**Hand-over note: visit to a polar research institute**

The institute measures sea ice and air over open water, where low flying with a crew is too dangerous. It needs an unmanned fixed-wing research aircraft that works from a paved strip. Two similar groups have asked, so count on two aircraft a year, each built to order.

What they want:

- Payload of 45 kg. The first load is two instruments, each 136 mm wide, 230 long, 270 high and 18 kg, drawing 100 W at 28 V. Each has a 49.5 mm lens that looks straight down and reaches 92 mm below its foot.
- No exhaust or oil ahead of the instruments. They are changed at the strip with hand tools.
- 10 hours at 30 m/s on petrol.
- Empty mass of 98 kg; at most 210 kg at take-off.
- A 28 V supply with 500 W of generating power.
- Limit load of 3.8 g, with a factor of 1.5 to failure.
- Stops within 200 m from 25 m/s, and can lift its nose 10 degrees at take-off without touching.
- It is kept rigged in a bay 6.8 m wide, 4.2 m deep and 1.7 m high.
- It travels by van. No packed piece may be longer than 2.7 m, and two people should rig it in an hour.
- It stands outside in sun and rain between flights.

They can pay about €140,000 without instruments, and our tooling has to be recovered over the first four aircraft.

We have the usual light-aircraft workshop: benches for wood, sheet metal, bonding and wiring, with machine tools and printers. Our regular suppliers cast, forge, weld, laminate, mould plastics and rubber, cut and form sheet, heat treat, plate, wind springs and make circuit boards.

## Design

**What the brief turns into**

1. **Mass.** Payload is 45 kg, 44 litres of petrol weigh 33 kg, and I estimate 113 kg empty. I design for 191 kg.
2. **Load cases.** At 3.8 g the wing lifts 191 × 9.81 × 3.8 = 7120 N. A hard landing puts 2260 N on each main wheel, and 2200 N up with 420 N sideways on the nose wheel. Each boom root takes 600 N m from the tail.
3. **Wing area.** The wing has about 4.0 m² on a 6.1 m span. At 30 m/s it needs a lift coefficient of 1874 / (551 × 4.0) = 0.85, and at 25 m/s 1.22. The highest it reaches, with and without flaps, has to be worked out to show the room above the stall.

**Clean air and a clear view for the instruments**

4. **Engine behind, tail on two booms.** A nose engine puts exhaust and oil ahead of the lenses. A pusher on a pylon over one long fuselage needs its shaft a propeller radius above the 830 mm deck. The disc's top would then stand at 830 + 868 = 1698 mm, which leaves 2 mm in the 1.7 m bay, and thrust at 1264 mm would push the nose down whenever power comes on. Two booms 2000 mm apart let the shaft sit at 700 mm.
5. **Inverted V tail.** Two fins and a tailplane with the same projected areas need 1.93 m² of surface; two panels at 37.5 degrees need 1.37 m². They also close a triangle between the booms.
6. **Payload in the nose.** The instruments stand on a bent aluminium tray bolted to a nose ring. The shell slides off forward after four M4 screws. Two tie rods hold the instruments down, and each lens has its own port.
7. **Fuel under the wing.** The tank's centre lies about 100 mm ahead of the aircraft's, so burning all the fuel moves the balance only some 20 mm.

**A wing that fits a van and a budget**

8. **Three pieces.** Two halves would be 3.05 m long, over the 2.7 m limit. The centre is 2.14 m, and each outer panel is 2.28 m with its joiner. The boom's front bolt also pins that joiner.
9. **Main spar.** Half the lift acts about 1.23 m outboard of the wing bolts, giving 4.4 kN m. The weight carried out there takes this down to about 3.4 kN m. The 40 × 90 × 2.5 box has 11.4 cm³ left at its bolt holes, so it sees 300 MPa. 6061-T6 yields near 275 MPa; 7075-T6 yields near 500 MPa.
10. **Formed plastic skins, not laminated shells.** Laminated sandwich would be lighter, but needs a durable mould for every shell, paid for by four aircraft. I use 0.8 mm ABS bonded to rigid PVC foam, over metal spars and plywood ribs. The price decides this, and the empty mass pays for it.
11. **Booms.** An 80 × 1 mm tube has a section modulus of 4.84 cm³: 600 N m gives 124 MPa. Aft of y = 1450 mm about 280 N m is left, which puts 112 MPa in a 48.3 × 1.5 mm tube. Both are 6061-T6.

**Thirteen drives, one servo**

12. **Servo.** One sealed 28 V type, 5 N m rated and 10 N m peak, serves every axis. Hinge moments below use 551 Pa and an assumed coefficient of 0.3.

| Axis | Needs | Has |
|---|---|---|
| Flap | 2.3 N m | 5 N m |
| Aileron section | 1.9 N m | 5 N m |
| Ruddervator | 3.7 N m | about 4.4 N m through its horn, at the worse end of travel |
| Nose steering | 420 N × 19.8 mm trail = 8.3 N m | 10 N m peak |
| Throttle, brake | bench test | 5 N m |

A one-piece aileron would need 5.8 N m, so each is in three sections. At the ends of travel the servo arm's lever shrinks from 48 to about 38 mm, so the peak pushrod force is 10 / 0.038 = 263 N; the M4 rod buckles near 580 N.

13. **Propeller.** The bought twin gives 25 N m at 6000 rpm, or 15.7 kW. Six M8 screws on a 60 mm circle carry 139 N each from torque. Four pairs of silicone isolators hold the welded steel mount.

**Landing on a paved strip**

14. **Main gear.** One 100 × 15 mm bow forms both legs. The vertical load alone gives 2260 × 520 / 3750 = 313 MPa at the clamps, so it is 7075-T6. At 1.5 times limit that is 470 MPa, within a tenth of yield. Drag and side load still have to be added to the sum, and the bow thickened if it then yields. Rubber pads let it rock without twisting the keels. Each hub runs on two 6002 bearings, good for about 2.8 kN each at rest.
15. **Nose leg.** A 25 mm steel strut slides 42 mm against a spring that goes from 310 to 2160 N. That takes (310 + 2160) / 2 × 0.042 = 52 J.
16. **Brakes.** Two 25 N m calipers give 454 N at the tyres, or 2.4 m/s².

**Petrol, heat and wiring**

17. **Separate bays.** A plywood frame without windows keeps the tank from the avionics and batteries ahead of it, and the tank bay drains through the belly. The frame behind the tank is open, so the regulator, fuel valve, safety switch and brake servo share the bay's air. These, the servo's plug and the fuel sender are ordered as ignition-protected to ISO 8846, so that a spark inside one can't light petrol vapour outside it. The front wall ends 0.5 mm below the hatch; a lip cut from 2 mm NBR sheet is bonded to the wall and closes that gap, and the hatch presses it back. The fuel valve shuts without current.
18. **Cowl.** It is polycarbonate, which keeps its shape hotter than ABS. Stainless shields stand around the silencers, and a baffle sends the scoops' air through the cylinder fins.
19. **Supply.** The generator's regulator gives 28 V × 18 A = 504 W. Two 12 V batteries back it up, and each servo has its own fuse.
20. **Cables.** Leads follow the hull walls, run behind the main spar and go down inside the booms. Slack at the breaks lets the plugs be joined outside.

**Making two a year**

- Formed ABS: upper wing skins, tail skins, boom shells and nose. The half shells have 1.2 degrees of draft and part at their widest line.
- ABS cut flat and bent hot: hull, hatch, deck and lower wing skins. These need only simple forms to bend over.
- Printed ASA: tips, tail roots, apex, scoops and fixed trailing edges. Inside roofs are gabled or sloped, to print without support.
- Laser-cut plywood: ribs, frames and formers.
- Foam: upper cores routed with 10 mm inside corners; lower cores cut from 4 mm sheet.
- Aluminium: sawn tubes and boxes, laser-cut plates, turned hubs and rims, milled joiners. Control surfaces are 0.4 mm sheet rolled round the nose, with a spruce strip at the trailing edge.
- Gear bow: cut and bent soft, then hardened and anodised.
- Fuel tank: rotomoulded HDPE. Sponge pads take up its size tolerance.
- Bought: engine, propeller, tyres, bearings, servos, brakes, autopilot, radio, batteries, connectors and fuel fittings.

**Assembly and service**

1. Bond frames, keels and longerons, then bond them into the hull.
2. Fit the gear, nose ring and tray, then the tank, batteries and brake plate.
3. Hang the engine; fit propeller, cowl and nose shell; fit the avionics shelf.
4. Build each wing panel up from its lower skin, closing it with core and upper skin.
5. Rig: four M8 bolts for the centre wing, four for the booms and two M6 screws for the tail. Six round plugs join the outer wiring; the wing leads also plug into the power board, and the pitot hose into the autopilot.
6. Each wing and tail servo comes out on its own hatch. The cowl halves come off sideways with the propeller in place.

**Check against the brief**

- Payload 45 kg: provided for; balance to be tested. At this load it moves forward to an estimated 23–25 % of chord. The tray's strength under 45 × 9.81 × 3.8 = 1680 N isn't shown yet and needs a sum.
- Instruments: both fit, with clear ports and no engine ahead. Changing them needs hand tools only; met. A wide view would take in the nose tyre. Question for the institute: what is the lenses' angle of view? If the tyre shows, the instruments or the nose leg must move.
- 10 h at 30 m/s: to be tested. It allows 4.4 litres an hour, with no reserve. Consumption at cruise must be calculated first; a higher figure, or any reserve, needs a larger tank.
- Empty mass 98 kg: missed, at an estimated 113 kg. Question for the institute: is that acceptable with take-off 19 kg under its limit, or will it pay for laminated shells, whose saving has to be worked out?
- Take-off mass 210 kg: 191 kg estimated; to be weighed.
- 28 V, 500 W: the generator is rated for it; its output at cruise revolutions is to be tested.
- 3.8 g and factor 1.5: the spar reaches 450 MPa at ultimate, below yield. The upper skin is estimated to buckle at 0.4 % strain; it sees 0.3 % at limit but 0.45 % at ultimate, so it may buckle before then. That is allowed if the wing still holds, and the spar's sum counts no help from the skin. But the skin also closes the box that takes the wing's twist: what it carries once buckled must be worked out before release, and its 6 mm core thickened if that is too little. A load test to 1.5 times limit must prove it before release.
- Stop within 200 m: 131 m calculated; to be tested.
- Nose up 10 degrees at take-off: met, with about 13 degrees after the gear sinks under the aircraft's weight. In a hard landing it sinks about 100 mm, which leaves just under 10.
- Storage bay: met, at 6.10 × 3.73 × 1.47 m.
- Packed length 2.7 m: met; the fuselage is longest at 2.40 m.
- Rigging in an hour: to be tested.
- Sun and rain: painted skins, sealed servos and drains serve it; to be tested.
- Price: not costed, nor is the tooling to be recovered over four aircraft; both are needed before an offer. Formed skins, flat-cut parts and one servo type serve it.

Without instruments the aircraft is tail heavy. Lead plates go under the tray before an instrument comes off: an estimated 25 kg to stand and 37 kg to fly. On the tie rods they would drop when those are undone to free an instrument, so they hang on two M6 threaded rods of their own, each held by a nut above and below the tray. The upper nuts lie in the 12 mm between the instruments. At 3.8 g each rod carries 37 × 9.81 × 3.8 / 2 = 690 N. The plates are drilled clear of the lenses and the tray's nuts, and their front corners are cut to clear the shell. Over the tray's floor 25 kg is about 32 mm thick and 37 kg about 47 mm. The rods reach 63 mm below the tray and are threaded all along, so a washer and a lock nut on each pull either stack flat against it.

In case the lead is forgotten, an adjustable padded trestle comes with the aircraft. It goes under a boom's last former before the nose shell's screws are undone, and stays there until both instruments or the lead are bolted in and the shell is back on. Without lead or instruments it carries about 25 × 1110 / 1746 = 16 kg. Neither the trestle nor the lead plates are in the model yet.

**A buckling skin and 15 kg too much**

The sums still owed above, the wing's load test and the institute's answers still hold up the release. The model that follows has the formed skins, not the laminated shells that the answer on empty mass may call for.

design.py (build123d, millimetres) builds the pieces and their assembly, and ends with product, the parts list, where each made piece names the folder of its shop programs. Its other words: bodies: what moves as one, the first standing still; joins: how the copies of a body hold; joints: a tree, each at 0 in the pose drawn; stops: copies that meet at the end of a range; loops: pins that close a linkage; rolls: how it runs on the floor; springs: their two ends; cables: drawn only; order: each copy with the way it comes from, and how far; show: about six seconds of the product at work; along: threaded on before the wire is fixed; yearly: how many are made in a year; spec: the ratings, loads, sizes and flows of such a product; drives: what moves each axis; tools: tool points with their payload; balances: it walks, flies, swims or balances. Part 1 of 6:

FILE: design.py
"""A twin-boom unmanned research aircraft. x runs along the span, y aft from the wing's leading edge, z up from the floor."""

import functools
import math
from bisect import bisect
from collections import namedtuple

from build123d import *

# Limit loads: 3.8 g at 191 kg, 600 N m on each boom, 2260 N on each main wheel, 2200 N up and 420 N sideways on the nose wheel
# Screws in tapped holes are set with medium threadlocker


def sin(degrees):
    return math.sin(math.radians(degrees))


def cos(degrees):
    return math.cos(math.radians(degrees))


def tan(degrees):
    return math.tan(math.radians(degrees))


# kind: "drill", "ream", "tap" (through) or "blind" (tapped to its depth, drilled three pitches further)
Bore = namedtuple("Bore", "at along d depth kind", defaults=["drill"])
PITCH = {3: 0.5, 4: 0.7, 5: 0.8, 6: 1, 8: 1.25, 10: 1.5, 12: 1.75}
CLEAR = {3: 3.4, 4: 4.5, 5: 5.5, 6: 6.6, 8: 9}
FRAME_WASHER, LARGE_WASHER, STUD_WASHER = (6.4, 18, 1.6), (8.4, 24, 2), (10.5, 30, 2.5)  # ISO 7093 M6, M8 and M10: bore, outside, thickness
SMALL_WASHER, LOCK_WASHER = (13, 20, 2), (8.7, 13.5, 2.5)  # ISO 7092 M12, wedge lock pair M8
RIVET_HOLE, RIVET_HEAD = 6, 0.5  # M4 rivet nut with a reduced head
PAD_SQUEEZE = 0.6  # of a 3 mm rubber pad
X, Y, Z = Vector(1, 0, 0), Vector(0, 1, 0), Vector(0, 0, 1)
SIDES = {"left": -1, "right": 1}
LOW = (Align.CENTER, Align.CENTER, Align.MIN)
BOND = 0.1  # glue line
TRIM = 0.09  # a formed edge stands back from its joint
SEAM = 0.6  # between outside panels

# ---- Wing. In its own frame the flat underside is z = 0.
WING_Y, WING_Z, WING_SET = 2, 716, 3
WING = Pos(0, WING_Y, WING_Z) * Rot(WING_SET, 0, 0)
CENTRE_HALF, PANEL_SPAN, TIP_SPAN = 1070, 1845, 135
CHORD, SWEEP = 700, 4  # the outer panels' trailing edges run forward
TIP_CHORD = CHORD - PANEL_SPAN * tan(SWEEP)
SURFACE_CHORD, SHROUD = 138, 12  # hinge to trailing edge; the skins end this far ahead of the hinge
HINGE_Y = CHORD - SURFACE_CHORD
SKIN_END = HINGE_Y - SHROUD
SKIN = 0.8
NOSE_LINE, SHROUD_Z, FLAT_FROM = 35, 48.5, 170  # 15 % section
ROOT_CURVE = [(0, NOSE_LINE), (0, 78), (108, 123), (280, 125), (SKIN_END, SHROUD_Z)]
TIP_CURVE = [(0, NOSE_LINE), (0, 72), (85, 98), (215, 100), (TIP_CHORD - CHORD + SKIN_END, SHROUD_Z)]
UNDER_CURVE = [(0, NOSE_LINE), (0, 13), (35, 0), (90, 0), (FLAT_FROM, 0)]
TIP_ROUND, TIP_SPLIT = 115, 290  # the leading edge sweeps back by this much; each cap is two prints
PRINT_WALL, PRINT_LAND = 2, 5  # the prints are hollow; where they are bonded on edge their wall is thicker
TIP_DOWELS = [(70, 45), (215, 45), (325, 38), (385, 30)]
SEAT = SKIN + BOND
SPAR_Y, REAR_SPAR_Y = 207, 495
CENTRE_SPAR, PANEL_SPAR = (40, 90, 2.5), (40, 70, 1.5)  # width, height, wall
CENTRE_REAR_SPAR, PANEL_REAR_SPAR = (25, 40, 1.5), (25, 40, 1.2)
HINGE_Z = SEAT + CENTRE_REAR_SPAR[1] / 2
RIB, END_RIB, RIB_GAP, RIB_SHORT = 6, 9, 0.15, 18  # plywood; the ribs end short of the shroud
CORE_Z, CORE_T, LOWER_CORE_T = SKIN + RIB_GAP, 6, 4  # the foam behind the upper and the lower skin
CORE_NOSE, CORE_R, NOSE_CORE_FROM = 10, 10, 100  # its solid leading edge, its inside corners, and where the underside is flat enough for sheet
WEB, WEB_RIM, BAY_RIB, LIGHTENING = 4, 14, 76, {"nose": (62, 136), "box": (318, 385, 442)}  # the ribs between the cores; two stand across the ends of each servo's doubler
CENTRE_NOSE_RIBS, PANEL_NOSE_RIBS = range(-795, 796, 265), range(265, 1600, 265)
TORQUE_RIBS, TORQUE_CHORD, TORQUE_LUG, TORQUE_SLOT, TORQUE_NOTCH = (140, 930), 12, 8, (9, 72, 3), 22  # they twist the booms' load into the main spar and out again
TORQUE_REAR_LUG = 5  # under the rear spar, which the booms pull down onto it
CONDUIT, CONDUIT_D = (262, 30), 26
DOWEL_AT, DOWEL_D, DOWEL_L = (440, 32), 12, 30
WING_BOLT_X, BOLT_WELL = 166, 15
BUSH_D, BUSH_WALL, BUSH_HOLE = 14, 2.5, 14.25  # crush tubes through the spars
PAD_Z = SEAT - LARGE_WASHER[2]  # the face on which fuselage and booms bear
JOINER_REACH, JOINER_FLANGE, JOINER_WEB, JOINER_PLAY, JOINER_CORNER, JOINER_POST = 300, 4.5, 3.5, 0.25, 9, 18
HARNESS_HOLE, HARNESS_X, HARNESS_Y = 20, 60, 300
PITOT_AT, PITOT_MAST, PITOT_L, STUD_HOLE, STUD_L = (-520, 350), 50, 120, 10.2, 10  # total pressure only; its nut is reached through the flap's hatch

# ---- Control surfaces and their drives
SURFACE_SHEET = 0.4
WING_NOSE_R, TAIL_NOSE_R = 21.5, 16.5
FLAP_FROM, PAD_FROM = 206, 938
FLAP_L = 730
AILERON_L, AILERON_GAP = 612, 4
AILERONS = {word: k * (AILERON_L + AILERON_GAP) for k, word in enumerate(("inner", "middle", "outer"), -1)}  # three sections, from the middle of a panel's hinge
FLAP_DROOP = {"left": 0, "right": 12}
HINGE_INSET, HINGE_SLOT, HINGE_ROD = 26, 13, 4
POST_D, POST_HEAD, POST_SPIGOT, POST_SCREW_AT, POST_SCREW_WAY = 12, 7, (8, 2.5), 6.3, 9  # a cross screw from below holds and clocks each post
POST_SPACER, POST_SEAT = (6, 0.9), 4  # the screw tightens on a spacer, which passes the spar's wall and seats in the post this far from its axis
POST_L = HINGE_Y - REAR_SPAR_Y + CENTRE_REAR_SPAR[0] / 2 - CENTRE_REAR_SPAR[2]  # a post passes through the spar's rear wall, and stands on its front wall
ROD_TIP, ROD_THREAD = 7, 11  # a hinge rod stands past each end rib for its lock nut
EDGE_STRIP, EDGE_STRIP_INSET = (8, 22), 16  # it runs between these distances from the trailing edge
SURFACE_RIB_END = 112
SERVO_L, SERVO_W, SERVO_H, SERVO_ARM = 80, 54, 26, 48
SERVO_HOLES = [(x, y) for x in (-70, -10) for y in (-20, 20)]
SERVO_SOCKET, SERVO_PLUG = -40, (10, 12, 20)  # keyed M8 socket in the case; the angled plug's diameter, height and reach
ARM_FROM, ARM_TO = 3, 7  # the arm's faces, from the end of the case
LINK = 130  # pushrod, ball to ball
BALL_W, BALL_D, EYE_D, EYE_W, ROD_END_L, ROD_END_THREAD, PUSHROD_L = 8, 10, 14, 5.5, 24, 11, 100
SERVO_SHIFT = 33  # the case's end, from the middle of its hatch
HATCH_L, HATCH_W, HATCH_R, HATCH_T, HATCH_GAP = 150, 76, 8, 1.5, 0.5
HATCH_SCREWS = [(x, y) for x in (-66, 66) for y in (-29, 29)]
DOUBLER, DOUBLER_WINDOWS = (164, 88, 4), [(116, 66), (140, 42)]
HORN_T, HORN_R, HORN_FOOT, HORN_FROM, HORN_TO, HORN_PIN = 3, 4, 26, 7, 52, (12, -26)

# ---- Booms. Rows: y, half width, half height, corner radius.
BOOM_X, BOOM_Z, BOOM_SKIN = 1000, 662, 1.2
BOOM_ROWS = [(25, 10, 9, 7), (35, 25, 23, 20), (60, 40, 38, 32), (110, 53, 51, 41), (180, 59, 56, 42), (500, 59, 56, 38), (750, 55, 54, 34), (1000, 50, 50, 30), (1850, 36, 37, 22), (2135, 30.5, 32.5, 19)]
BOOM_END, BOOM_TIP = 2115, (18, 20, 11)
BOOM_SPAR, BOOM_SPAR_WALL, BOOM_SPAR_FROM, BOOM_SPAR_TO = 80, 1, 175, 1450
BOOM_TUBE, BOOM_TUBE_WALL, BOOM_TUBE_FROM, BOOM_TUBE_TO, BOOM_RING_T = 48.3, 1.5, 1330, 2112, 6  # two rings hold it in the spar
BOOM_FORMERS = [720, 1180, 1640, 2098]
SADDLE_T, SADDLE_RING, SADDLE_POST, SADDLE_HOLE = 20, 94, 28, 40
BOOM_PLUG_Y, BOOM_CABLE_Y, BOOM_CABLE_HOLE = 328, 332, 22
STINGER_D, STINGER_WALL, STINGER_TO, STINGER_BUSH, SLEEVE_L = 28, 2, 2520, (10, 1.5), 70
STINGER_FROM = BOOM_TUBE_TO - SLEEVE_L
CROSS_PIN_Y = 2078
# Connectors: thread, its pitch, the socket's body and flange, the plug's diameter and its length beyond the socket
Connector = namedtuple("Connector", "thread pitch body flange d length")
M12, M16 = Connector(12, 1, 16, 22, 15, 38), Connector(16, 0.75, 20, 26, 20, 50)  # at both ends of a boom, and at the wing's breaks
SOCKET_PLAY, SOCKET_DEPTH, SOCKET_NOSE, SOCKET_BACK, PLUG_WAY = 0.25, 7, 12, 10, 30  # the wing's plug lies free in the root rib

# ---- Tail. In a panel's own frame the chord plane is z = 0.
TAIL_Y, TAIL_CHORD, TAIL_SLOPE, TAIL_SKIN = 2145, 545, 37.5, 1.2
TAIL_REACH = BOOM_X / cos(TAIL_SLOPE)  # from the boom's axis to the apex
TAIL_SPAN = 1188
TAIL_STUB = (TAIL_REACH - TAIL_SPAN) / 2
APEX_Z = BOOM_Z + BOOM_X * tan(TAIL_SLOPE)
TAIL_HINGE_Y = TAIL_CHORD - SURFACE_CHORD
TAIL_SKIN_END = TAIL_HINGE_Y - SHROUD
TAIL_FLAT_FROM, TAIL_SHROUD_Z, TAIL_FLAT_SLOPE = 218, 18.5, 3.2  # 11 % section
TAIL_CURVE = [(0, 0), (0, 16), (55, 31), *[(y, TAIL_SHROUD_Z + (TAIL_SKIN_END - y) * tan(TAIL_FLAT_SLOPE)) for y in (140, TAIL_FLAT_FROM)]]
TAIL_SPAR, TAIL_REAR_SPAR = (15, 40, 1.2), (15, 25, 1.2)
TAIL_SPAR_Y, TAIL_REAR_SPAR_Y = 150, TAIL_HINGE_Y - POST_L - TAIL_REAR_SPAR[2] + TAIL_REAR_SPAR[0] / 2
TAIL_RIBS = [x * side for x in ((DOUBLER[0] + RIB) / 2 + BOND, 350, (TAIL_SPAN - RIB) / 2) for side in (-1, 1)]  # the inner two carry the servo's doubler
TAIL_CONDUIT_Y = 205
TAIL_SPLIT = 255  # roots and apex are two prints each
TANG_T, TANG_W, TANG_REACH, REAR_TANG_REACH, APEX_REACH = 12, 20, 60, 20, 150
APEX_WALL, APEX_WEB = 6, 4
RUDDERVATOR_L, RUDDERVATOR_SKEW = 1184, 6

# ---- Fuselage
HALF_WIDTH, CORNER, HULL_T = 203, 45, 2.5
INSIDE = HALF_WIDTH - HULL_T
FRONT_Y, HULL_END, SILL_Z = -612, 777, 750
HATCH_TOP, DECK_TOP, FAIRING_Y, DECK_Y = 825, 830, 5, 552
GEAR_Y, GEAR_Z, BELLY_SLOPE = 355, 454, 7  # the belly rises aft
BELLY = Pos(0, GEAR_Y, GEAR_Z) * Rot(BELLY_SLOPE, 0, 0)
FRAME, TANK_FRAME_T, TANK_FRAME_Y, FIREWALL_Y, SHIELD_T = 12, 6, -250, 735, 0.4
WALL_SEAL = (12, 2)  # width and thickness of the lip between the tank frame and the hatch
FITTING_T, FITTING_BACK, FITTING_H, FITTING_BOLTS = 20, 20, 94, (-38, -60, -82)
WING_BOLTS = [(WING * Pos(0, y, PAD_Z)).position for y in (SPAR_Y, REAR_SPAR_Y)]
FRAME_PLATE = 3  # on both faces of the spar frame: they carry the wing bolts' pull down to the keels
SPAR_FRAME_Y, REAR_FRAME_Y = WING_BOLTS[0].Y + FITTING_BACK + FRAME_PLATE, WING_BOLTS[1].Y + FITTING_BACK
KEEL, KEEL_X = (25, 25, 2), 115  # lower longerons
KEEL_TOP = HULL_T + BOND + KEEL[1]
LONGERON, LONGERON_TOP = (20, 20, 1.5), 716
LONGERON_X = INSIDE - BOND - LONGERON[0] / 2
SILL_T, SILL_H, SILL_MIDDLE, COVER_SCREW_Z = 4, 32, 754, 761
FRONT_SILL, REAR_SILL = (-598, -8), (555, 733)
HATCH_SCREWS_Y, DECK_SCREWS_Y = (-570, -400, -210, -40), (640, 720)
COWL_SCREW_Y, COWL_SCREWS_Z, COWL_STRIP = 766, (565, 765), (22, 226)
FIREWALL_HOLES, WIREWAY = {"signals": (-120, 562), "generator": (-62, 548), "ignition": (12, 546), "fuel": (72, 547)}, (175, 590, 24)
FILLER_Y, FILLER_D, NECK_D, NECK_TOP, NECK_ROOT_R, CAP_H = -90, 55, 56, 819, 6, 7.5
TANK_HALF, TANK_WALL, TANK_R, TANK_PAD, STRAP_PAD = 145, 3, 20, (240, 12, 3), (240, 25, 3)  # 44 litres
END_PAD, SIDE_PAD, TANK_CUSHION, SPONGE_FITTED = (240, 30, 20), (120, 18, 8), (240, 25, 10), 0.7  # NBR sponge takes up 1 % of the tank's sizes
STRAP_Z = LONGERON_TOP + RIVET_HEAD
TANK_TOP, TANK_BAY_HALF = STRAP_Z - SPONGE_FITTED * TANK_CUSHION[2], TANK_HALF + SPONGE_FITTED * SIDE_PAD[2]
TANK_FROM, TANK_TO = TANK_FRAME_Y + TANK_FRAME_T + SPONGE_FITTED * END_PAD[2], REAR_FRAME_Y - SPONGE_FITTED * END_PAD[2]
BEARER, BEARERS_Y = (2 * KEEL_X + KEEL[0], 22, 12), range(-515, 111, 125)  # they lie across the keels, under the tank's floor
STRAPS_Y, STRAP = (-160, 420), (25, 4)
TANK_OUTLET, TANK_VENT_X, SENDER_Y, DRAIN_Y, DRAIN_WAY = (60, 600), 100, -195, -548, 20
PORT_D, PORT_STEM, PORT_FLANGE, BARB_L, PICKUP_L = 12, 8.4, 2, 17, 16  # rubber bushes in the tank's wall
SWITCH_AT, WHIP_Y, HOSE_X, HOSE_Y, VENT_Y = (400, 660), -700, 145, 215, -545
BAY_DRAINS, BAY_DRAIN_D = [(x, y) for x in (-HOSE_X, 0, HOSE_X) for y in (-592, -96, 194)], 12  # behind each frame of the tank's bay: they drain and air it
WALL_WAYS, STATIC_AT = [(side * HARNESS_X, 760) for side in (-1, 1)], (-480, 640)  # wing leads through the tank frame; static ports in both sides
BREAKER_AT, BREAKER_BUSH = (-45, -790), 12  # in the belly, between the batteries
HOSE_EXITS, HOSE_HOLE = [(-HOSE_X, HOSE_Y), (HOSE_X, HOSE_Y), (HOSE_X, VENT_Y)], 13.5  # both brake hoses and the tank's vent
TANK_END_PAD_Z, SIDE_PAD_Z = 562, 640
SHELF, SHELF_Y = (392, 320, 6), -430
SHELF_SCREWS = [(side * LONGERON_X, y) for side in (-1, 1) for y in (-130, 130)]
BOARD, BOARD_AT, STANDOFF = (180, 110, 1.6), (0, 95), 12
BOARD_HOLES = [(x, y) for x in (-85, 0, 85) for y in (-50, 50)]
BATTERY, BATTERY_Y, BATTERY_SHEET, BATTERY_SCREW = (65, 151, 94), -805, 1.5, 92
PLATE, PLATE_Y = (280, 186, 2), 278  # the rear bay's equipment plate
PLATE_SCREWS = [(side * KEEL_X, y) for side in (-1, 1) for y in (-82, 10)]
BRAKE_AT, MASTER_L = (LINK / 2, -5), 50
# Bought boxes: size, place on the shelf or plate
SHELF_UNITS = {"Autopilot": ((140, 62, 46), (-60, -85)), "Radio": ((70, 100, 28), (110, -75)), "Satellite antenna": ((48, 48, 16), (140, 95))}
PLATE_UNITS = {"Regulator": ((72, 56, 32), (-62, 58)), "Fuel valve": ((60, 56, 30), (60, 58))}
FIREWALL_UNITS = {"Ignition unit": ((60, 56, 28), (0, 740))}  # on the engine's side, in x and height
UNITS = SHELF_UNITS | PLATE_UNITS | FIREWALL_UNITS

# ---- Nose. Rows: y, half width, top, bottom, corner radius.
NOSE_SKIN, NOSE_PARTING, DRAFT = 2.5, 548, 1.2
NOSE_ROWS = [(-1038, 30, 566, 530, 14), (-1026, 82, 610, 496, 48), (-1000, 130, 652, 460, 84), (-950, 171, 708, 418, 116), (-880, 196, 760, 382, 108), (-800, 205, 797, 356, 80), (-720, 207, 817, 342, 60), (-640, 207, 825, 336, 46), (-595, 207, 825, 336, 46)]
NOSE_VENT_Y, NOSE_VENT_D = -864, 8
RING_T, RING_WINDOW, RING_GAP = 12, (324, 430, 40), 0.15
NOSE_SCREW_Y, NOSE_SCREWS_Z = FRONT_Y - RING_T / 2, (405, 750)
NOSE_BOLTS = [(side * 180, z) for side in (-1, 1) for z in (440, 550, 660, 770)]
NOSE_DOWELS, NOSE_DOWEL = [(-100, 807), (100, 807)], (8, 20)
TRAY_T, TRAY_R, TRAY_HALF, TRAY_FLANGE, TRAY_Z, TRAY_TOP, TRAY_FRONT, TRAY_TOE, TRAY_LIP = 2.5, 3, 156, 183, 450, 695, -880, 40, 28
TRAY_BOLTS = [(side * 169, z) for side in (-1, 1) for z in (495, 605, 683)]
INSTRUMENT, INSTRUMENT_X, INSTRUMENT_Y, PORT, LENS_L, PANE_T = (136, 230, 270), 74, -755, 50, 92, 4
INSTRUMENT_BAR, TIE_RODS_Y, TIE_ROD_L, TIE_POST = (250, 25, 6), (-825, -685), 300, (8, 0.8)
TIE_ROD_FOOT = 9  # what a rod needs beyond the tray for its lock nut
BALLAST_RODS_Y, BALLAST_ROD_L = (-845, -665), 75  # their upper nuts lie between the instruments; they carry lead plates under the tray, which go on before an instrument comes off: 25 kg to stand, 37 kg to fly empty

# ---- Engine bay. Cowl rows: y, half width, top, bottom, upper and lower corner radius.
THRUST_Z, COWL_FROM, COWL_TO, COWL_SKIN = 700, 757, 1290, 2
COWL_ROWS = [(740, 205.1, 836, 495, 46, 46), (785, 205.1, 836, 500.5, 46, 46), (870, 205.1, 834, 511, 50, 48), (945, 205.1, 829, 521, 62, 52), (1010, 199, 823, 532, 76, 62), (1045, 175, 819, 541, 86, 72), (1062, 130, 816, 556, 80, 74), (1085, 101, 813, 580, 72, 72), (1140, 87, 805, 606, 66, 68), (1230, 74, 790, 624, 60, 60), (1290, 58, 770, 640, 50, 50), (1305, 52, 763, 646, 45, 45)]
SCOOP_FROM, SCOOP_TO, SCOOP_Z, SCOOP_H, SCOOP_OUT, SCOOP_WALL = 775, 940, 632, 110, 60, 2
# Cooling: the scoops fill the cowl ahead of a baffle, whose only large openings lead through a shroud on each cylinder's fins.
# The air leaves just ahead of the propeller, which draws it on the ground. At 28 m/s, 0.12 cubic metres a second pass the fins at 18 m/s.
INLET_D, INLETS = 40, [(y, SCOOP_Z + side * 23) for y in (800, 843) for side in (-1, 1)]
COOLING_D, OUTLETS = 50, [(140, 700)]
BAFFLE_T, BAFFLE_GAP, BAFFLE_SEAL, BAFFLE_WINDOW, ROD_SLOT = 1, 6, (18, 2), (84, 166), (32, 62, -158, -128)  # the throttle rod's slot also feeds the carburettor
BAFFLE_WAYS = {"left lead": (-150, 78), "right lead": (150, 78), "trigger": (88, 84), "sensor": (-88, 84), "generator": (-36, -144), "fuel": (0, -150)}
FINS, FIN_T, FINS_AT = (128, 110), 3, range(70, 170, 12)
SHROUD_FROM, SHROUD_TO, SHROUD_R, SHROUD_SCREWS = 66, 990, 1.5, (-22, 22)
GUARD_T, GUARD_HALF, GUARD_R, GUARD_TOP, GUARD_SPAN, GUARD_SCREWS = 0.4, 42, 25, 30, (880, 1030), (905, 955)  # a heat shield round each silencer
COWL_TAB, COWL_TAB_Y, COWL_TAB_SCREW = (30, 20, 4), 1160, 8  # they join the halves at top and bottom
MOUNT_T, MOUNT_RAY, ISOLATOR_R = 3, 37, 146  # the legs lie on the diagonals
ISOLATOR, ISOLATOR_SPIGOT, ISOLATOR_SQUEEZE, SNUB_WASHER = (36, 15), 20, 1.5, (8.4, 38, 2)  # a rubber on each side of the mount, with a bolt through both
ISOLATOR_FITTED = ISOLATOR[1] - ISOLATOR_SQUEEZE
MOUNT_Y = FIREWALL_Y + FRAME + SHIELD_T + SNUB_WASHER[2] + ISOLATOR_FITTED
ENGINE_Y, ENGINE_BOLT_R, LEG_FOOT_R, LEG_HEAD_R, LEG_D, LEG_WALL = 868, 66, 120, 88, 14, 1.5
CYLINDER_Y, FLANGE_Y, SILENCER, TAILPIPE_D, TAILPIPE_Y = 950, 1251, (108, 595, 70), 20, 990
THROTTLE, THROTTLE_X = (955, 600), 30
PROP_Y, PROP_R, PROP_ANGLE, PROP_HUB = 1320, 434, 41, (96, 46)
PROP_PITCH, PROP_RPM = 520, 6000  # it holds the engine to 5800 rpm standing, and the ignition limits it in flight: the tips stay under Mach 0.8
PROP_PCD, PROP_SPIGOT, SPACER_D, CRUSH_T = 60, 25, 84, 6
SPACER_L = PROP_Y - PROP_HUB[1] / 2 - FLANGE_Y
BLADE = [(36, 46, 32), (80, 56, 25), (150, 72, 15), (230, 76, 10), (310, 68, 7), (380, 52, 4.5), (PROP_R, 34, 2.5)]  # radius, chord, thickness

# ---- Landing gear
TRACK, AXLE_Y, MAIN_TYRE, NOSE_TYRE = 1270, 355, (220, 65), (190, 55)
AXLE = (BELLY.inverse() * Pos(0, AXLE_Y, MAIN_TYRE[0] / 2)).position  # in the belly's frame
BOW_T, BOW_R, BOW_KNEE, BOW_PAD, BOW_SLOPE, BOW_ROOT_W, BOW_TIP_W, BOW_TOE = 15, 75, 180, 538, 37.5, 100, 52, 30  # bent soft, then heat treated and anodised
CLAMP_T, CLAMP_BAR, CLAMP_BOLT = 20, 14, 60
CLAMP_PAD, CLAMP_SQUEEZE = (BOW_ROOT_W - 2, 12, 6), 1.2  # rubber of 60 Shore A in each clamp lets the bow rock under the keel as it springs
AXLE_BOLTS = [(y, z) for y in (-14, 14) for z in (-14, 14)]
AXLE_D, AXLE_FLANGE, AXLE_BODY, SHOULDER_D, AXLE_THREAD = 15, (52, 11), (26, 55), 20, 19
TORQUE_T, CALIPER_ANGLE, CALIPER_R, CALIPER_BOLT = 4, 60, 52, 14
BEARING = (15, 20.4, 32, 9)  # 6002: bore, inner ring, outside, width
HUB_L, HUB_D, HUB_BORE, HUB_FLANGE = 50, 40, 28, (76, 8)
BEAD, RIM_W, RIM_LIP, RIM_WALL, RIM_WEB, WHEEL_PCD = 101.6, 48, 118, 3, 4, 60  # the bead seat of a 4 inch rim
BEAD_GRIP, BEAD_SQUEEZE = 0.4, 1.5  # a tyre is this much tighter than its seat, and wider than the rim, on each side
DISC_D, DISC_BORE, DISC_T, DISC_SPACER, WHEEL_BOLTS = 130, 44, 3, 41, 4
NOSE_WHEEL_Y, RAKE = -620, 12
STEER = Pos(0, NOSE_WHEEL_Y, NOSE_TYRE[0] / 2) * Rot(-RAKE, 0, 0)  # z is the steering axis
FORK_HALF, FORK_T, CROWN_FROM, CROWN, FORK_BOLT = 33, 4, 108, (44, 30), 12
STRUT_D, STRUT_PLAY, STRUT_BORE, STRUT_TO, STRUT_HOLE = 25, 0.06, 21, 424, 52  # tube bought quenched and tempered
BLOCK, BLOCKS_AT, BLOCK_SCREW = (60, 15), (272, 387), 10
STEER_BUSH = (25, 28, 35, 1.5)  # bore, housing, flange, flange thickness
COLLAR, TILLER_T, TILLER_HUB, TILLER_LUG, STOP_AT, CROSS_PIN = (44, 8), 12, 36, (8, 32), (19, -21), (6, 35)
COLLAR_AT = BLOCKS_AT[0] - STEER_BUSH[3] - COLLAR[1]
TILLER_AT = BLOCKS_AT[1] + BLOCK[1] + STEER_BUSH[3] + 0.2
# The strut slides up through its bushes against a coil spring, 310 to 2160 N, which takes 52 J
STROKE, SPRING_WIRE, SPRING_D, SPRING_COILS, SPRING_PRELOAD, BUMP_TUBE, KEEPER_T = 42, 6.5, 43, 8.5, 7, (28, 1.4), 5
SPRING_FROM = CROWN_FROM + CROWN[1]
SPRING_L = COLLAR_AT - SPRING_FROM
CHEEK_T, CHEEK_R, CHEEK_FLANGE, CHEEK_Z, CHEEK_BOLTS = 4, 5, 65, (356, 494), [(52, z) for z in (378, 425, 480)]


# ======================================================================== Features that many pieces share

def drill(bores):
    """Sinks the holes into the piece that is being built."""
    for b in bores:
        with Locations(Plane(b.at, z_dir=b.along)):
            if b.kind == "blind":
                Cylinder((b.d - PITCH[b.d]) / 2, b.depth + 3 * PITCH[b.d], align=LOW, mode=Mode.SUBTRACT)
            Cylinder(b.d / 2, b.depth, align=LOW, mode=Mode.SUBTRACT)


def holes(points, d):
    """Round holes in the sketch that is being drawn."""
    with Locations(*points):
        Circle(d / 2, mode=Mode.SUBTRACT)


def window(u0, u1, v0, v1, r=0, mode=Mode.SUBTRACT):
    """A rectangle between those limits, in the sketch that is being drawn."""
    with Locations(((u0 + u1) / 2, (v0 + v1) / 2)):
        if r:
            RectangleRounded(abs(u1 - u0), abs(v1 - v0), r, mode=mode)
        else:
            Rectangle(abs(u1 - u0), abs(v1 - v0), mode=mode)


def block(x0, x1, y0, y1, z0, z1, mode=Mode.ADD):
    """A box between those limits, in the piece that is being built."""
    with Locations(((x0 + x1) / 2, (y0 + y1) / 2, (z0 + z1) / 2)):
        Box(abs(x1 - x0), abs(y1 - y0), abs(z1 - z0), mode=mode)


def rod(at, along, d, length, mode=Mode.ADD):
    """A cylinder from a point, in the piece that is being built."""
    with Locations(Plane(at, z_dir=along)):
        Cylinder(d / 2, length, align=LOW, mode=mode)


def polar(r, degrees):
    return r * cos(degrees), r * sin(degrees)


def bolt_circle(d, count):
    return [polar(d / 2, 360 * k / count) for k in range(count)]


def across(x):
    """The plane across the span at x: its own x runs aft and its y up."""
    return Plane((x, 0, 0), x_dir=Y, z_dir=X)


def turned(profile, bores=()):
    """A piece revolved about z from (radius, z) corners."""
    with BuildPart() as piece:
        with BuildSketch(Plane.XZ):
            Polygon(*profile, align=None)
        revolve(axis=Axis.Z)
        drill(bores)
    return piece.part


def ring_profile(bore, outside, length, edge=0.4):
    r, R = bore / 2, outside / 2
    return [(r + edge, 0), (R - edge, 0), (R, edge), (R, length - edge), (R - edge, length), (r + edge, length), (r, length - edge), (r, edge)]


def tube(d, wall, length, bores=()):
    """Round tube from z = 0."""
    with BuildPart() as piece:
        with BuildSketch():
            Circle(d / 2)
            Circle(d / 2 - wall, mode=Mode.SUBTRACT)
        extrude(amount=length)
        drill(bores)
    return piece.part


def box_tube(section, length, bores=(), mitre=0):
    """Box section along x, about the origin: its width lies along y."""
    w, h, wall = section
    with BuildPart() as piece:
        with BuildSketch(Plane.YZ):
            Rectangle(w, h)
            Rectangle(w - 2 * wall, h - 2 * wall, mode=Mode.SUBTRACT)
        extrude(amount=length / 2 + w, both=True)
        for end, keep in ((-1, Keep.TOP), (1, Keep.BOTTOM)):
            split(bisect_by=Plane((end * length / 2, 0, 0), z_dir=(cos(mitre), -sin(mitre), 0)), keep=keep)
        drill(bores)
    return piece.part


def flat_bar(length, width, thickness, bores=()):
    with BuildPart() as piece:
        Box(length, width, thickness, align=LOW)
        drill(bores)
    return piece.part


def folded(corners, thickness, radius):
    """The section of a sheet that is bent at these corners of its middle line, to that inside radius."""
    with BuildSketch() as section:
        with BuildLine():
            FilletPolyline(*corners, radius=radius + thickness / 2)
        trace(line_width=thickness)
    return section.sketch


def mirrored(piece, about=Plane.YZ):
    with BuildPart() as other:
        add(piece)
        mirror(about=about, mode=Mode.REPLACE)
    return other.part


# ======================================================================== Aerofoils

def on_curve(curve, t, inset=0.0, side=1):
    """A point of a Bezier curve, moved inward; side is 1 for an upper and -1 for a lower surface."""
    level = [Vector(*p) for p in curve]
    while len(level) > 2:
        level = [a + (b - a) * t for a, b in zip(level, level[1:])]
    way = (level[1] - level[0]).normalized()
    p = level[0] + (level[1] - level[0]) * t + Vector(way.Y, -way.X) * (side * inset)
    return p.X, p.Y


def contour(curve, inset=0.0, side=1, steps=24):
    """Such points from the leading edge aft."""
    return [on_curve(curve, k / steps, inset, side) for k in range(steps + 1)]


def surface_line(curve, to, inset=0.0, side=1):
    """That curve, and its straight run-out as far as y = to."""
    points, way = contour(curve, inset, side), Vector(*curve[-1]) - Vector(*curve[-2])
    y, z = points[-1]
    bent = Edge.make_spline([Vector(*p) for p in points], parameters=list(range(len(points))))
    return [bent, Edge.make_line((y, z), (to, z + (to - y) * way.Y / way.X))]


def upper_curve(station):
    """The wing's upper surface, that far along an outer panel."""
    f = station / PANEL_SPAN
    return [(a + (c - a) * f, b + (d - b) * f) for (a, b), (c, d) in zip(ROOT_CURVE, TIP_CURVE)]


def between(first, second):
    """The face between two lines that both run aft."""
    ends = [(first[k] @ t, second[k] @ t) for k, t in ((0, 0), (-1, 1))]
    return Face(Wire([*first, *second, *[Edge.make_line(a, b) for a, b in ends if (a - b).length > 1e-6]]))


def wing_section(station, to, inset=0.0):
    return between(surface_line(upper_curve(station), to, inset), surface_line(UNDER_CURVE, to, inset, -1))


def tail_section(to, inset=0.0):
    return between(surface_line(TAIL_CURVE, to, inset), surface_line([(y, -z) for y, z in TAIL_CURVE], to, inset, -1))


def skin_section(curve, to, wall, side=1):
    return between(surface_line(curve, to, 0, side), surface_line(curve, to, wall, side))


def whole_section(upper, lower, chord, edge_z):
    """Points round a whole aerofoil, from its trailing edge over the top and back underneath."""
    lines = []
    for curve, side in ((upper, 1), (lower, -1)):
        points = contour(curve, steps=12)
        (y, z), end = points[-1], edge_z + side * 0.8
        lines.append(points + [(y + (chord - y) * k / 6, z + (end - z) * k / 6) for k in range(1, 7)])
    return lines[0][::-1] + lines[1][1:]


def aerofoil(points):
    line = Edge.make_spline([Vector(*p) for p in points], parameters=list(range(len(points))))
    return Face(Wire([line, Edge.make_line(line @ 1, line @ 0)]))


@functools.cache
def wing_room(gap):
    """The centre wing's outside, grown by a gap, as it lies in the fuselage."""
    with BuildPart() as room:
        extrude(across(0) * wing_section(0, CHORD - SURFACE_CHORD + 20, -gap), amount=2 * HALF_WIDTH, both=True)
    return WING * room.part


# ======================================================================== Formed half shells
# A row is (y, u0, u1, height, r0, r1): the half section stands on z = 0 from x = u0 to u1, with those corner radii.

@functools.cache
def faired(rows, count=400):
    """Rows at even steps, on curves that pass through the given ones and never overshoot them."""
    steps = [math.hypot(b[0] - a[0], max(abs(v - u) for u, v in zip(a[1:4], b[1:4]))) for a, b in zip(rows, rows[1:])]
    rates = [[(v - u) / h for u, v in zip(a, b)] for a, b, h in zip(rows, rows[1:], steps)]
    slopes = [rates[0], *([2 * p * q / (p + q) if p * q > 0 else 0 for p, q in zip(a, b)] for a, b in zip(rates, rates[1:])), rates[-1]]
    out = []
    for i in range(count + 1):
        s, k = i * sum(steps) / count, 0
        while k < len(steps) - 1 and s > steps[k]:
            s, k = s - steps[k], k + 1
        t, h = s / steps[k], steps[k]
        out.append([(1 + 2 * t) * (1 - t) ** 2 * a + t * (1 - t) ** 2 * h * p + t * t * (3 - 2 * t) * b + t * t * (t - 1) * h * q for a, b, p, q in zip(rows[k], rows[k + 1], slopes[k], slopes[k + 1])])
    return out


def row_at(rows, y, wall=0.0):
    """The row at y, or that of the room inside a wall."""
    if not wall:
        fine = faired(rows)
        k = min(max(bisect(fine, y, key=lambda row: row[0]), 1), len(fine) - 1)
        f = min(max((y - fine[k - 1][0]) / (fine[k][0] - fine[k - 1][0]), 0), 1)
        return [y, *[a + (b - a) * f for a, b in zip(fine[k - 1][1:], fine[k][1:])]]
    reaches = []  # how far the room reaches: to both sides, up, and into both corners
    for angle in range(-88, 89, 4):
        _, u0, u1, h, r0, r1 = row_at(rows, y + wall * sin(angle))
        reaches.append([v - wall * cos(angle) for v in (-u0, u1, h, (h - u0 - 2 * r0) * sin(45) + r0, (h + u1 - 2 * r1) * sin(45) + r1)])
    a0, a1, h, d0, d1 = map(min, zip(*reaches))
    return [y, -a0, a1, h, *[((a + h) * sin(45) - d) / (2 * sin(45) - 1) for a, d in ((a0, d0), (a1, d1))]]


def half_section(row, below=0.0, gap=0.0):
    """The row's outline in the xy plane, with drafted sides that run on below the parting."""
    _, u0, u1, h, r0, r1 = row
    u0, u1, h, lean = u0 + gap, u1 - gap, h - gap, tan(DRAFT)
    sides = []
    for u, r, way in ((u0, r0, -1), (u1, r1, 1)):
        r = min(r - gap, h - 0.5, (u1 - u0) / 2 - h * lean - 0.3)
        centre = Vector(u - way * ((h - r) * lean + r / cos(DRAFT)), h - r)
        arc = [centre + Vector(way * r * cos(a), r * sin(a)) for a in (DRAFT, 45, 90)]
        sides.append([Vector(u + way * below * lean, -below), *arc])
    a, b = sides
    return Wire([Edge.make_line(a[0], a[1]), Edge.make_three_point_arc(*a[1:]), Edge.make_line(a[3], b[3]), Edge.make_three_point_arc(*b[:0:-1]), Edge.make_line(b[1], b[0]), Edge.make_line(b[0], a[0])])


def station(y):
    """The plane across the aircraft at y: its own x runs along the span and its y up."""
    return Plane((0, y, 0), x_dir=X, z_dir=-Y)


@functools.cache
def half_body(rows, wall=0.0, below=0.0, closed=True, count=40):
    """The solid over those rows, or with a wall the room inside; closed says whether the first row is an end wall."""
    fine = faired(rows)
    first, last = fine[0][0], fine[-1][0]
    start = first + wall * closed
    ys = [start + (fine[round(k * (len(fine) - 1) / count)][0] - first) * (last - start) / (last - first) for k in range(count + 1)]
    return Solid.make_loft([station(y) * half_section(row_at(rows, y, wall), below) for y in ys])


def half_shell(rows, wall, span, bores=(), closed=True, count=40):
    with BuildPart() as shell:
        add(half_body(rows, 0, 2, closed, count))
        add(half_body(rows, wall, 4, closed, count), mode=Mode.SUBTRACT)
        block(-1000, 1000, *span, TRIM, 1000, Mode.INTERSECT)
        drill(bores)
    return shell.part


def both_halves(upper, lower, gap=0.0):
    """A whole section from the rows of its two halves."""
    with BuildSketch() as section:
        add(Face(half_section(upper, gap=gap)))
        add(Face(half_section(lower, gap=gap)), rotation=180)
    return section.sketch


NOSE_UPPER = tuple((y, -a, a, top - NOSE_PARTING, r, r) for y, a, top, _, r in NOSE_ROWS)
NOSE_LOWER = tuple((y, -a, a, NOSE_PARTING - bottom, r, r) for y, a, _, bottom, r in NOSE_ROWS)
BOOM_HALF = tuple((y, -a, a, h, r, r) for y, a, h, r in BOOM_ROWS)
COWL_HALF = tuple((y, THRUST_Z - top, THRUST_Z - bottom, a, above, below) for y, a, top, bottom, above, below in COWL_ROWS)  # x runs down
NOSE_SPAN, BOOM_SPAN, COWL_SPAN = (NOSE_ROWS[0][0] - 1, FRONT_Y - SEAM / 2), (0, BOOM_END), (COWL_FROM, COWL_TO)
BOOM_SECTIONS = 100


# ======================================================================== Wing skins and tips

def hinges_of(length):
    """One near each end of a surface, and a third in the middle of a long one."""
    return [-length / 2 + HINGE_INSET, *[0] * (length > AILERON_L), length / 2 - HINGE_INSET]


FLAP_X = FLAP_FROM + FLAP_L / 2
HATCH_WINDOW = (HATCH_L + 2 * HATCH_GAP, HATCH_W + 2 * HATCH_GAP, HATCH_R + HATCH_GAP)
PANEL_HINGE = Pos(PANEL_SPAN / 2, HINGE_Y - PANEL_SPAN / 2 * tan(SWEEP), HINGE_Z) * Rot(0, 0, -SWEEP)
CENTRE_WINDOWS = [Pos(side * FLAP_X, HINGE_Y - LINK) for side in (-1, 1)]
TORQUE_SLOTS = [Pos(side * x, y) for y in (SPAR_Y, REAR_SPAR_Y) for x in TORQUE_RIBS for side in (-1, 1)]
PANEL_WINDOWS = [PANEL_HINGE * Pos(x, -LINK, -HINGE_Z) for x in AILERONS.values()]
FLAP_POSTS = [side * FLAP_X + x for side in (-1, 1) for x in hinges_of(FLAP_L)]
AILERON_POSTS = [middle + x for middle in AILERONS.values() for x in hinges_of(AILERON_L)]
PANEL_LOWER_BORES = [Bore((PANEL_HINGE * Pos(x, POST_SCREW_AT - POST_L, -HINGE_Z)).position, Z, POST_SCREW_WAY, SKIN + 1) for x in AILERON_POSTS]
WING_BOLT_PLACES = [(side * x, y) for x in (WING_BOLT_X, BOOM_X) for y in (SPAR_Y, REAR_SPAR_Y) for side in (-1, 1)]
CENTRE_UPPER_BORES = [Bore((x, y, 108 if y == SPAR_Y else 68), -Z, BOLT_WELL, 14) for x, y in WING_BOLT_PLACES]
CENTRE_LOWER_BORES = [
    *[Bore((x, y, 0), Z, LARGE_WASHER[1] + 1, SKIN + 1) for x, y in WING_BOLT_PLACES],
    *[Bore((side * HARNESS_X, HARNESS_Y, 0), Z, HARNESS_HOLE, SKIN + 1) for side in (-1, 1)],
    *[Bore((side * BOOM_X, BOOM_PLUG_Y, 0), Z, M12.body + SOCKET_PLAY, SKIN + 1) for side in (-1, 1)],
    *[Bore((x, HINGE_Y - POST_L + POST_SCREW_AT, 0), Z, POST_SCREW_WAY, SKIN + 1) for x in FLAP_POSTS],
    Bore((*PITOT_AT, 0), Z, STUD_HOLE, SKIN + 1)]


def trim_skin(x0, x1, parting, side):
    """Cuts the skin that is being built to its span, and to its side of the parting."""
    block(x0 + TRIM, x1 - TRIM, -1, CHORD, parting + side * TRIM, parting + side * 200, Mode.INTERSECT)


def make_centre_upper_skin():
    with BuildPart() as skin:
        extrude(across(0) * skin_section(ROOT_CURVE, SKIN_END + 10, SKIN), amount=CENTRE_HALF, both=True)
        split(bisect_by=station(SKIN_END), keep=Keep.TOP)
        trim_skin(-CENTRE_HALF, CENTRE_HALF, NOSE_LINE, 1)
        drill(CENTRE_UPPER_BORES)
    return skin.part


def make_centre_lower_skin():
    with BuildPart() as skin:
        extrude(across(0) * skin_section(UNDER_CURVE, SKIN_END, SKIN, -1), amount=CENTRE_HALF, both=True)
        trim_skin(-CENTRE_HALF, CENTRE_HALF, NOSE_LINE, -1)
        for place in CENTRE_WINDOWS:
            with BuildSketch(Plane(place)):
                RectangleRounded(*HATCH_WINDOW)
            extrude(amount=5, both=True, mode=Mode.SUBTRACT)
        with BuildSketch():
            with Locations(*TORQUE_SLOTS):
                RectangleRounded(*TORQUE_SLOT)
        extrude(amount=5, both=True, mode=Mode.SUBTRACT)
        drill(CENTRE_LOWER_BORES)
    return skin.part


SHROUD_PLANE = Plane((0, SKIN_END, 0), z_dir=(-sin(SWEEP), -cos(SWEEP), 0))


@functools.cache
def make_right_upper_skin():
    with BuildPart() as skin:
        loft([across(x) * skin_section(upper_curve(x), upper_curve(x)[-1][0] + 10, SKIN) for x in (0, PANEL_SPAN)], ruled=True)
        split(bisect_by=SHROUD_PLANE, keep=Keep.TOP)
        trim_skin(SEAM, PANEL_SPAN, NOSE_LINE, 1)  # the root rib bears at the joint, not the skin
    return skin.part


@functools.cache
def make_right_lower_skin():
    with BuildPart() as skin:
        extrude(across(0) * skin_section(UNDER_CURVE, SKIN_END + 10, SKIN, -1), amount=PANEL_SPAN, dir=X)
        split(bisect_by=SHROUD_PLANE, keep=Keep.TOP)
        trim_skin(SEAM, PANEL_SPAN, NOSE_LINE, -1)
        with BuildSketch():
            with Locations(*PANEL_WINDOWS):
                RectangleRounded(*HATCH_WINDOW)
        extrude(amount=5, both=True, mode=Mode.SUBTRACT)
        drill(PANEL_LOWER_BORES)
    return skin.part


def make_left_upper_skin():
    return mirrored(make_right_upper_skin())


def make_left_lower_skin():
    return mirrored(make_right_lower_skin())


def tip_section(angle):
    """The station and the points of the tip's section: it thins toward its mean line, while the leading edge sweeps back."""
    f = sin(angle) / sin(84)
    nose, full, points = TIP_ROUND * (1 - cos(angle)), math.sqrt(1 - 0.975 * f ** 3.5), []
    for y, z in whole_section(TIP_CURVE, UNDER_CURVE, TIP_CHORD, 0.8):
        mean = NOSE_LINE + 7 * sin(180 * math.sqrt(y / TIP_CHORD)) - (NOSE_LINE - 0.8) * (y / TIP_CHORD) ** 3
        points.append((nose + y * (TIP_CHORD - nose) / TIP_CHORD, mean + (z - mean) * (full + (1 - full) * (y / TIP_CHORD) ** 12)))
    return TIP_SPAN * f, points


def tip_hollow(angle):
    """The room inside that section, with a gable at each end."""
    x, points = tip_section(angle)
    upper, lower = [(y, z - PRINT_WALL) for y, z in points[3:15]], [(y, z + PRINT_WALL) for y, z in points[26:35]]
    front, back = (Vector(*upper[-1]) + Vector(*lower[0])) / 2 - X * 0.6 * (upper[-1][1] - lower[0][1]), (Vector(*upper[0]) + Vector(*lower[-1])) / 2 + X * 40
    return across(x) * Face(Wire.make_polygon([*upper, front, *lower, back - Y * 4.8, back - Y * 3.2]))


@functools.cache
def tip_body():
    with BuildPart() as tip:
        loft([across(x) * aerofoil(points) for x, points in map(tip_section, range(0, 85, 7))])
        loft([tip_hollow(angle) for angle in (1, 21, 35, 49, 63)], ruled=True, mode=Mode.SUBTRACT)
    return tip.part


def tip_piece(keep, dowels):
    with BuildPart() as cap:
        add(tip_body())
        split(bisect_by=station(TIP_SPLIT), keep=keep)
        drill([Bore((-1, y, z), X, 6.2, 17) for y, z in dowels])
    return cap.part


def make_right_tip_front():
    return tip_piece(Keep.TOP, TIP_DOWELS[:2])


def make_right_tip_rear():
    return tip_piece(Keep.BOTTOM, TIP_DOWELS[2:])


def make_left_tip_front():
    return mirrored(make_right_tip_front())


def make_left_tip_rear():
    return mirrored(make_right_tip_rear())


def make_boom_pad():
    """The fixed trailing edge between flap and aileron; its tongue is bonded between the skins."""
    back, low, high = REAR_SPAR_Y + CENTRE_REAR_SPAR[0] / 2 + BOND, SKIN + RIB_GAP, SHROUD_Z - SKIN - 0.3
    with BuildPart() as pad:
        with BuildSketch(across(0)):
            Polygon((back, low), (SKIN_END, low), (SKIN_END + 2, 0), (CHORD, 0), (CHORD, 1.6), (SKIN_END + 2, SHROUD_Z - 0.6), (SKIN_END, high), (back, high), align=None)
        extrude(amount=CENTRE_HALF - PAD_FROM)
        with BuildSketch(across(PRINT_WALL)):
            floor, roof, point = low + PRINT_WALL, high - PRINT_WALL, CHORD - 30
            Polygon((back, floor), (point, floor), (point, floor + 2), (SKIN_END + 5, roof), (back, roof), align=None)
        extrude(amount=CENTRE_HALF - PAD_FROM - 2 * PRINT_WALL, mode=Mode.SUBTRACT)
    return pad.part


# ======================================================================== Control surfaces: x is the hinge, y the chord

def wedge_angle(r):
    return math.degrees(math.asin((r - SURFACE_SHEET) / SURFACE_CHORD))


def teardrop(r, angle, length):
    """An open line round a nose of radius r, with two straight legs that close in at that angle."""
    touch = [Vector(r * sin(angle), side * r * cos(angle)) for side in (1, -1)]
    ends = [p + Vector(cos(angle), -side * sin(angle)) * length for p, side in zip(touch, (1, -1))]
    return [Edge.make_line(ends[0], touch[0]), Edge.make_three_point_arc(touch[0], (-r, 0), touch[1]), Edge.make_line(touch[1], ends[1])]


def control_surface(r, length, skews=(0, 0)):
    """One sheet, rolled round the nose; both its edges are bonded to a wedge strip."""
    angle = wedge_angle(r)
    leg = (r - SURFACE_SHEET) / tan(angle) - 0.5
    with BuildPart() as surface:
        extrude(across(0) * between(teardrop(r, angle, leg), teardrop(r - SURFACE_SHEET, angle, leg)), amount=length, both=True)
        for end, skew, keep in zip((-1, 1), skews, (Keep.TOP, Keep.BOTTOM)):
            split(bisect_by=Plane((end * length / 2, 0, 0), z_dir=(cos(skew), sin(skew), 0)), keep=keep)
        for x in hinges_of(length):
            block(x - HINGE_SLOT / 2, x + HINGE_SLOT / 2, -2 * r, r * sin(angle) + 1, -2 * r, 2 * r, Mode.SUBTRACT)
    return surface.part


def make_flap():
    return control_surface(WING_NOSE_R, FLAP_L)


def make_aileron():
    return control_surface(WING_NOSE_R, AILERON_L, (SWEEP, SWEEP))


def make_ruddervator():
    return control_surface(TAIL_NOSE_R, RUDDERVATOR_L, (0, RUDDERVATOR_SKEW))


# ======================================================================== Boom shells

def boom_top(y):
    return row_at(BOOM_HALF, y)[3]


SADDLE_DROPS = [(p.Z - BOOM_Z) / cos(WING_SET) for p in WING_BOLTS]

BOOM_UPPER_BORES = [Bore((0, y, boom_top(y) + 1), -Z, d, 9) for y, d in ((WING_BOLTS[0].Y, SADDLE_HOLE), (WING_BOLTS[1].Y + 1, SADDLE_HOLE), (BOOM_PLUG_Y + 3, M12.flange + 2), (CROSS_PIN_Y, 12))]


def make_boom_upper_shell():
    return half_shell(BOOM_HALF, BOOM_SKIN, BOOM_SPAN, BOOM_UPPER_BORES, count=BOOM_SECTIONS)


def make_boom_lower_shell():
    return half_shell(BOOM_HALF, BOOM_SKIN, BOOM_SPAN, count=BOOM_SECTIONS)


# ======================================================================== Tail skins, roots and apex

TAIL_BAY = Pos(0, TAIL_SKIN_END, -TAIL_SHROUD_Z) * Rot(TAIL_FLAT_SLOPE, 0, 0) * Pos(0, SHROUD - LINK, 0)  # on the flat underside, at the hatch
TAIL_SPARS = [(TAIL_SPAR_Y, TAIL_SPAR), (TAIL_REAR_SPAR_Y, TAIL_REAR_SPAR)]
TAIL_POST_SCREW_Y = TAIL_HINGE_Y - POST_L + POST_SCREW_AT
TAIL_LOWER_BORES = [Bore((x, TAIL_POST_SCREW_Y, -TAIL_SHROUD_Z - 4), Z, POST_SCREW_WAY, 4) for x in hinges_of(RUDDERVATOR_L)]


def tail_skin(side):
    with BuildPart() as skin:
        extrude(across(0) * skin_section([(y, side * z) for y, z in TAIL_CURVE], TAIL_SKIN_END + 10, TAIL_SKIN, side), amount=TAIL_SPAN / 2, both=True)
        split(bisect_by=station(TAIL_SKIN_END), keep=Keep.TOP)
        trim_skin(-TAIL_SPAN / 2, TAIL_SPAN / 2, 0, side)
    return skin.part


def make_tail_upper_skin():
    return tail_skin(1)


def make_tail_lower_skin():
    with BuildPart() as skin:
        add(tail_skin(-1))
        with BuildSketch(Plane(TAIL_BAY)):
            RectangleRounded(*HATCH_WINDOW)
        extrude(amount=5, both=True, mode=Mode.SUBTRACT)
        drill(TAIL_LOWER_BORES)
    return skin.part


@functools.cache
def tail_outline():
    """The tail's whole section, with its ruddervator."""
    with BuildSketch() as outline:
        add(tail_section(TAIL_SKIN_END))
        Polygon((TAIL_SKIN_END, -TAIL_SHROUD_Z), (TAIL_CHORD, -0.8), (TAIL_CHORD, 0.8), (TAIL_SKIN_END, TAIL_SHROUD_Z), align=None)
    return outline.sketch


def gabled_hole(y, half_y, half_z, reach):
    """A slot along x, whose gable points away from the split: it prints without support."""
    way = math.copysign(1, y - TAIL_SPLIT)
    eaves = y + way * half_y
    with BuildSketch(across(0)) as slot:
        Polygon((y - way * half_y, -half_z), (eaves, -half_z), (eaves + way * (half_z - 1), -1), (eaves + way * (half_z - 1), 1), (eaves, half_z), (y - way * half_y, half_z), align=None)
    extrude(slot.sketch, amount=reach, dir=X, mode=Mode.SUBTRACT)


@functools.cache
def tail_root():
    """The end of the right boom, with the stub of its tail panel. The origin is on the boom's axis, and the panel runs along -x."""
    a, h, r = BOOM_TIP
    first, last = row_at(BOOM_HALF, BOOM_END), (0, -a, a, h, r, r)
    start, socket = BOOM_END + SEAM - TAIL_Y, TAIL_CHORD - STINGER_D
    with BuildPart() as root:
        extrude(across(-TAIL_STUB + BOND) * tail_outline(), amount=TAIL_STUB, dir=X)
        for side in (-1, 1):  # the stub thins into the boom
            with BuildSketch(Plane.XZ):
                Polygon((-24, side * 30), (1, side * 20), (1, side * 40), (-24, side * 40), align=None)
            extrude(amount=TAIL_CHORD, dir=Y, mode=Mode.SUBTRACT)
        block(-TAIL_STUB - 1, 1, TAIL_CHORD - 0.5, TAIL_CHORD + 1, -5, 5, Mode.SUBTRACT)
        loft([Rot(0, -TAIL_SLOPE, 0) * (station(y) * both_halves(row, row)) for y, row in ((start, first), (TAIL_CHORD, last))], ruled=True)
        rod((0, start, 0), Y, STINGER_D + 0.3, socket - start, Mode.SUBTRACT)
        with Locations(Plane((0, start, 0), z_dir=Y)):
            Cone(first[2] - PRINT_LAND, a + 1, TAIL_SPLIT - PRINT_LAND - start, align=LOW, mode=Mode.SUBTRACT)
        with Locations(Plane((0, socket, 0), z_dir=Y)):
            Cone(STINGER_D / 2 + 0.15, 2, STINGER_D / 2, align=LOW, mode=Mode.SUBTRACT)
        for y, _ in TAIL_SPARS:
            gabled_hole(y, TANG_T / 2 + 0.3, TANG_W / 2 + 0.3, -TAIL_STUB)
            gabled_hole(y, 5.5, 5.5, 40)
        gabled_hole(TAIL_CONDUIT_Y, 8, 8, -TAIL_STUB)
    return root.part


def cut_across(piece, y, keep):
    with BuildPart() as part:
        add(piece)
        split(bisect_by=station(y), keep=keep)
    return part.part


def make_right_root_front():
    return cut_across(tail_root(), TAIL_SPLIT, Keep.TOP)


def make_right_root_rear():
    return cut_across(tail_root(), TAIL_SPLIT, Keep.BOTTOM)


def make_left_root_front():
    return mirrored(make_right_root_front())


def make_left_root_rear():
    return mirrored(make_right_root_rear())


def apex_hollow(way):
    """The room inside the front (way -1) or rear print, open at the split and gabled at its far end."""
    line = contour(TAIL_CURVE, APEX_WALL, steps=12)[4:]
    def on_flat(y):
        return y, line[-1][1] - (y - line[-1][0]) * tan(TAIL_FLAT_SLOPE)
    side = [on_flat(TAIL_SPLIT + 1), *line[::-1]] if way < 0 else [on_flat(TAIL_SPLIT - 1), on_flat(TAIL_REAR_SPAR_Y + TANG_T)]
    (y, z), ridge = side[-1], 1
    side.append((y + way * (z - ridge), ridge))
    return Face(Wire.make_polygon([*side, *[(y, -z) for y, z in side[::-1]]]))


def apex_web():
    """It ties the front print's top to its underside, in the mitre ahead of the joiner; its rear edge is gabled."""
    end, half = TAIL_SPAR_Y - TANG_T / 2 - 1, TAIL_SPAR[1]
    return Face(Wire.make_polygon([(0, -half), (end, -half), (end, -30), (end - 30, 0), (end, 30), (end, half), (0, half)]))


def apex_piece(keep, way):
    """Two mitred stubs, which slide over a joiner."""
    with BuildPart() as stub:
        extrude(across(TAIL_STUB - BOND) * tail_outline(), amount=2 * TAIL_STUB, dir=-X)
        with BuildPart(mode=Mode.SUBTRACT):
            extrude(across(0) * apex_hollow(way), amount=2 * TAIL_STUB, both=True)
            extrude(Rot(0, -TAIL_SLOPE, 0) * (across(0) * apex_web()), amount=APEX_WEB / 2, both=True, mode=Mode.SUBTRACT)
        split(bisect_by=station(TAIL_SPLIT), keep=keep)
    with BuildPart() as apex:
        add(Rot(0, TAIL_SLOPE, 0) * stub.part)
        split(bisect_by=Plane.YZ, keep=Keep.TOP)
        mirror(about=Plane.YZ)
        box = apex.part.bounding_box()  # its sharpest points are broken
        block(box.min.X - 1, box.max.X + 1, -1, TAIL_CHORD + 1, box.min.Z + 0.5, box.max.Z - 0.5, Mode.INTERSECT)
    return apex.part


def make_apex_front():
    return apex_piece(Keep.TOP, -1)


def make_apex_rear():
    return apex_piece(Keep.BOTTOM, 1)


# ======================================================================== Fuselage panels, in the aircraft's frame

def belly_z(y, above=0.0):
    """The height of the belly at y, or of a plane that far inside it."""
    return GEAR_Z + (y - GEAR_Y) * tan(BELLY_SLOPE) + above / cos(BELLY_SLOPE)


STRUT_EXIT = (STEER * Pos(0, 0, 255)).position
WING_END = (WING * Pos(0, SKIN_END, 0)).position.Y + SEAM


def side_holes(points, d):
    """Holes at (y, z) through both walls of the piece that is being built."""
    for y, z in points:
        rod((-2 * HALF_WIDTH, y, z), X, d, 4 * HALF_WIDTH, Mode.SUBTRACT)
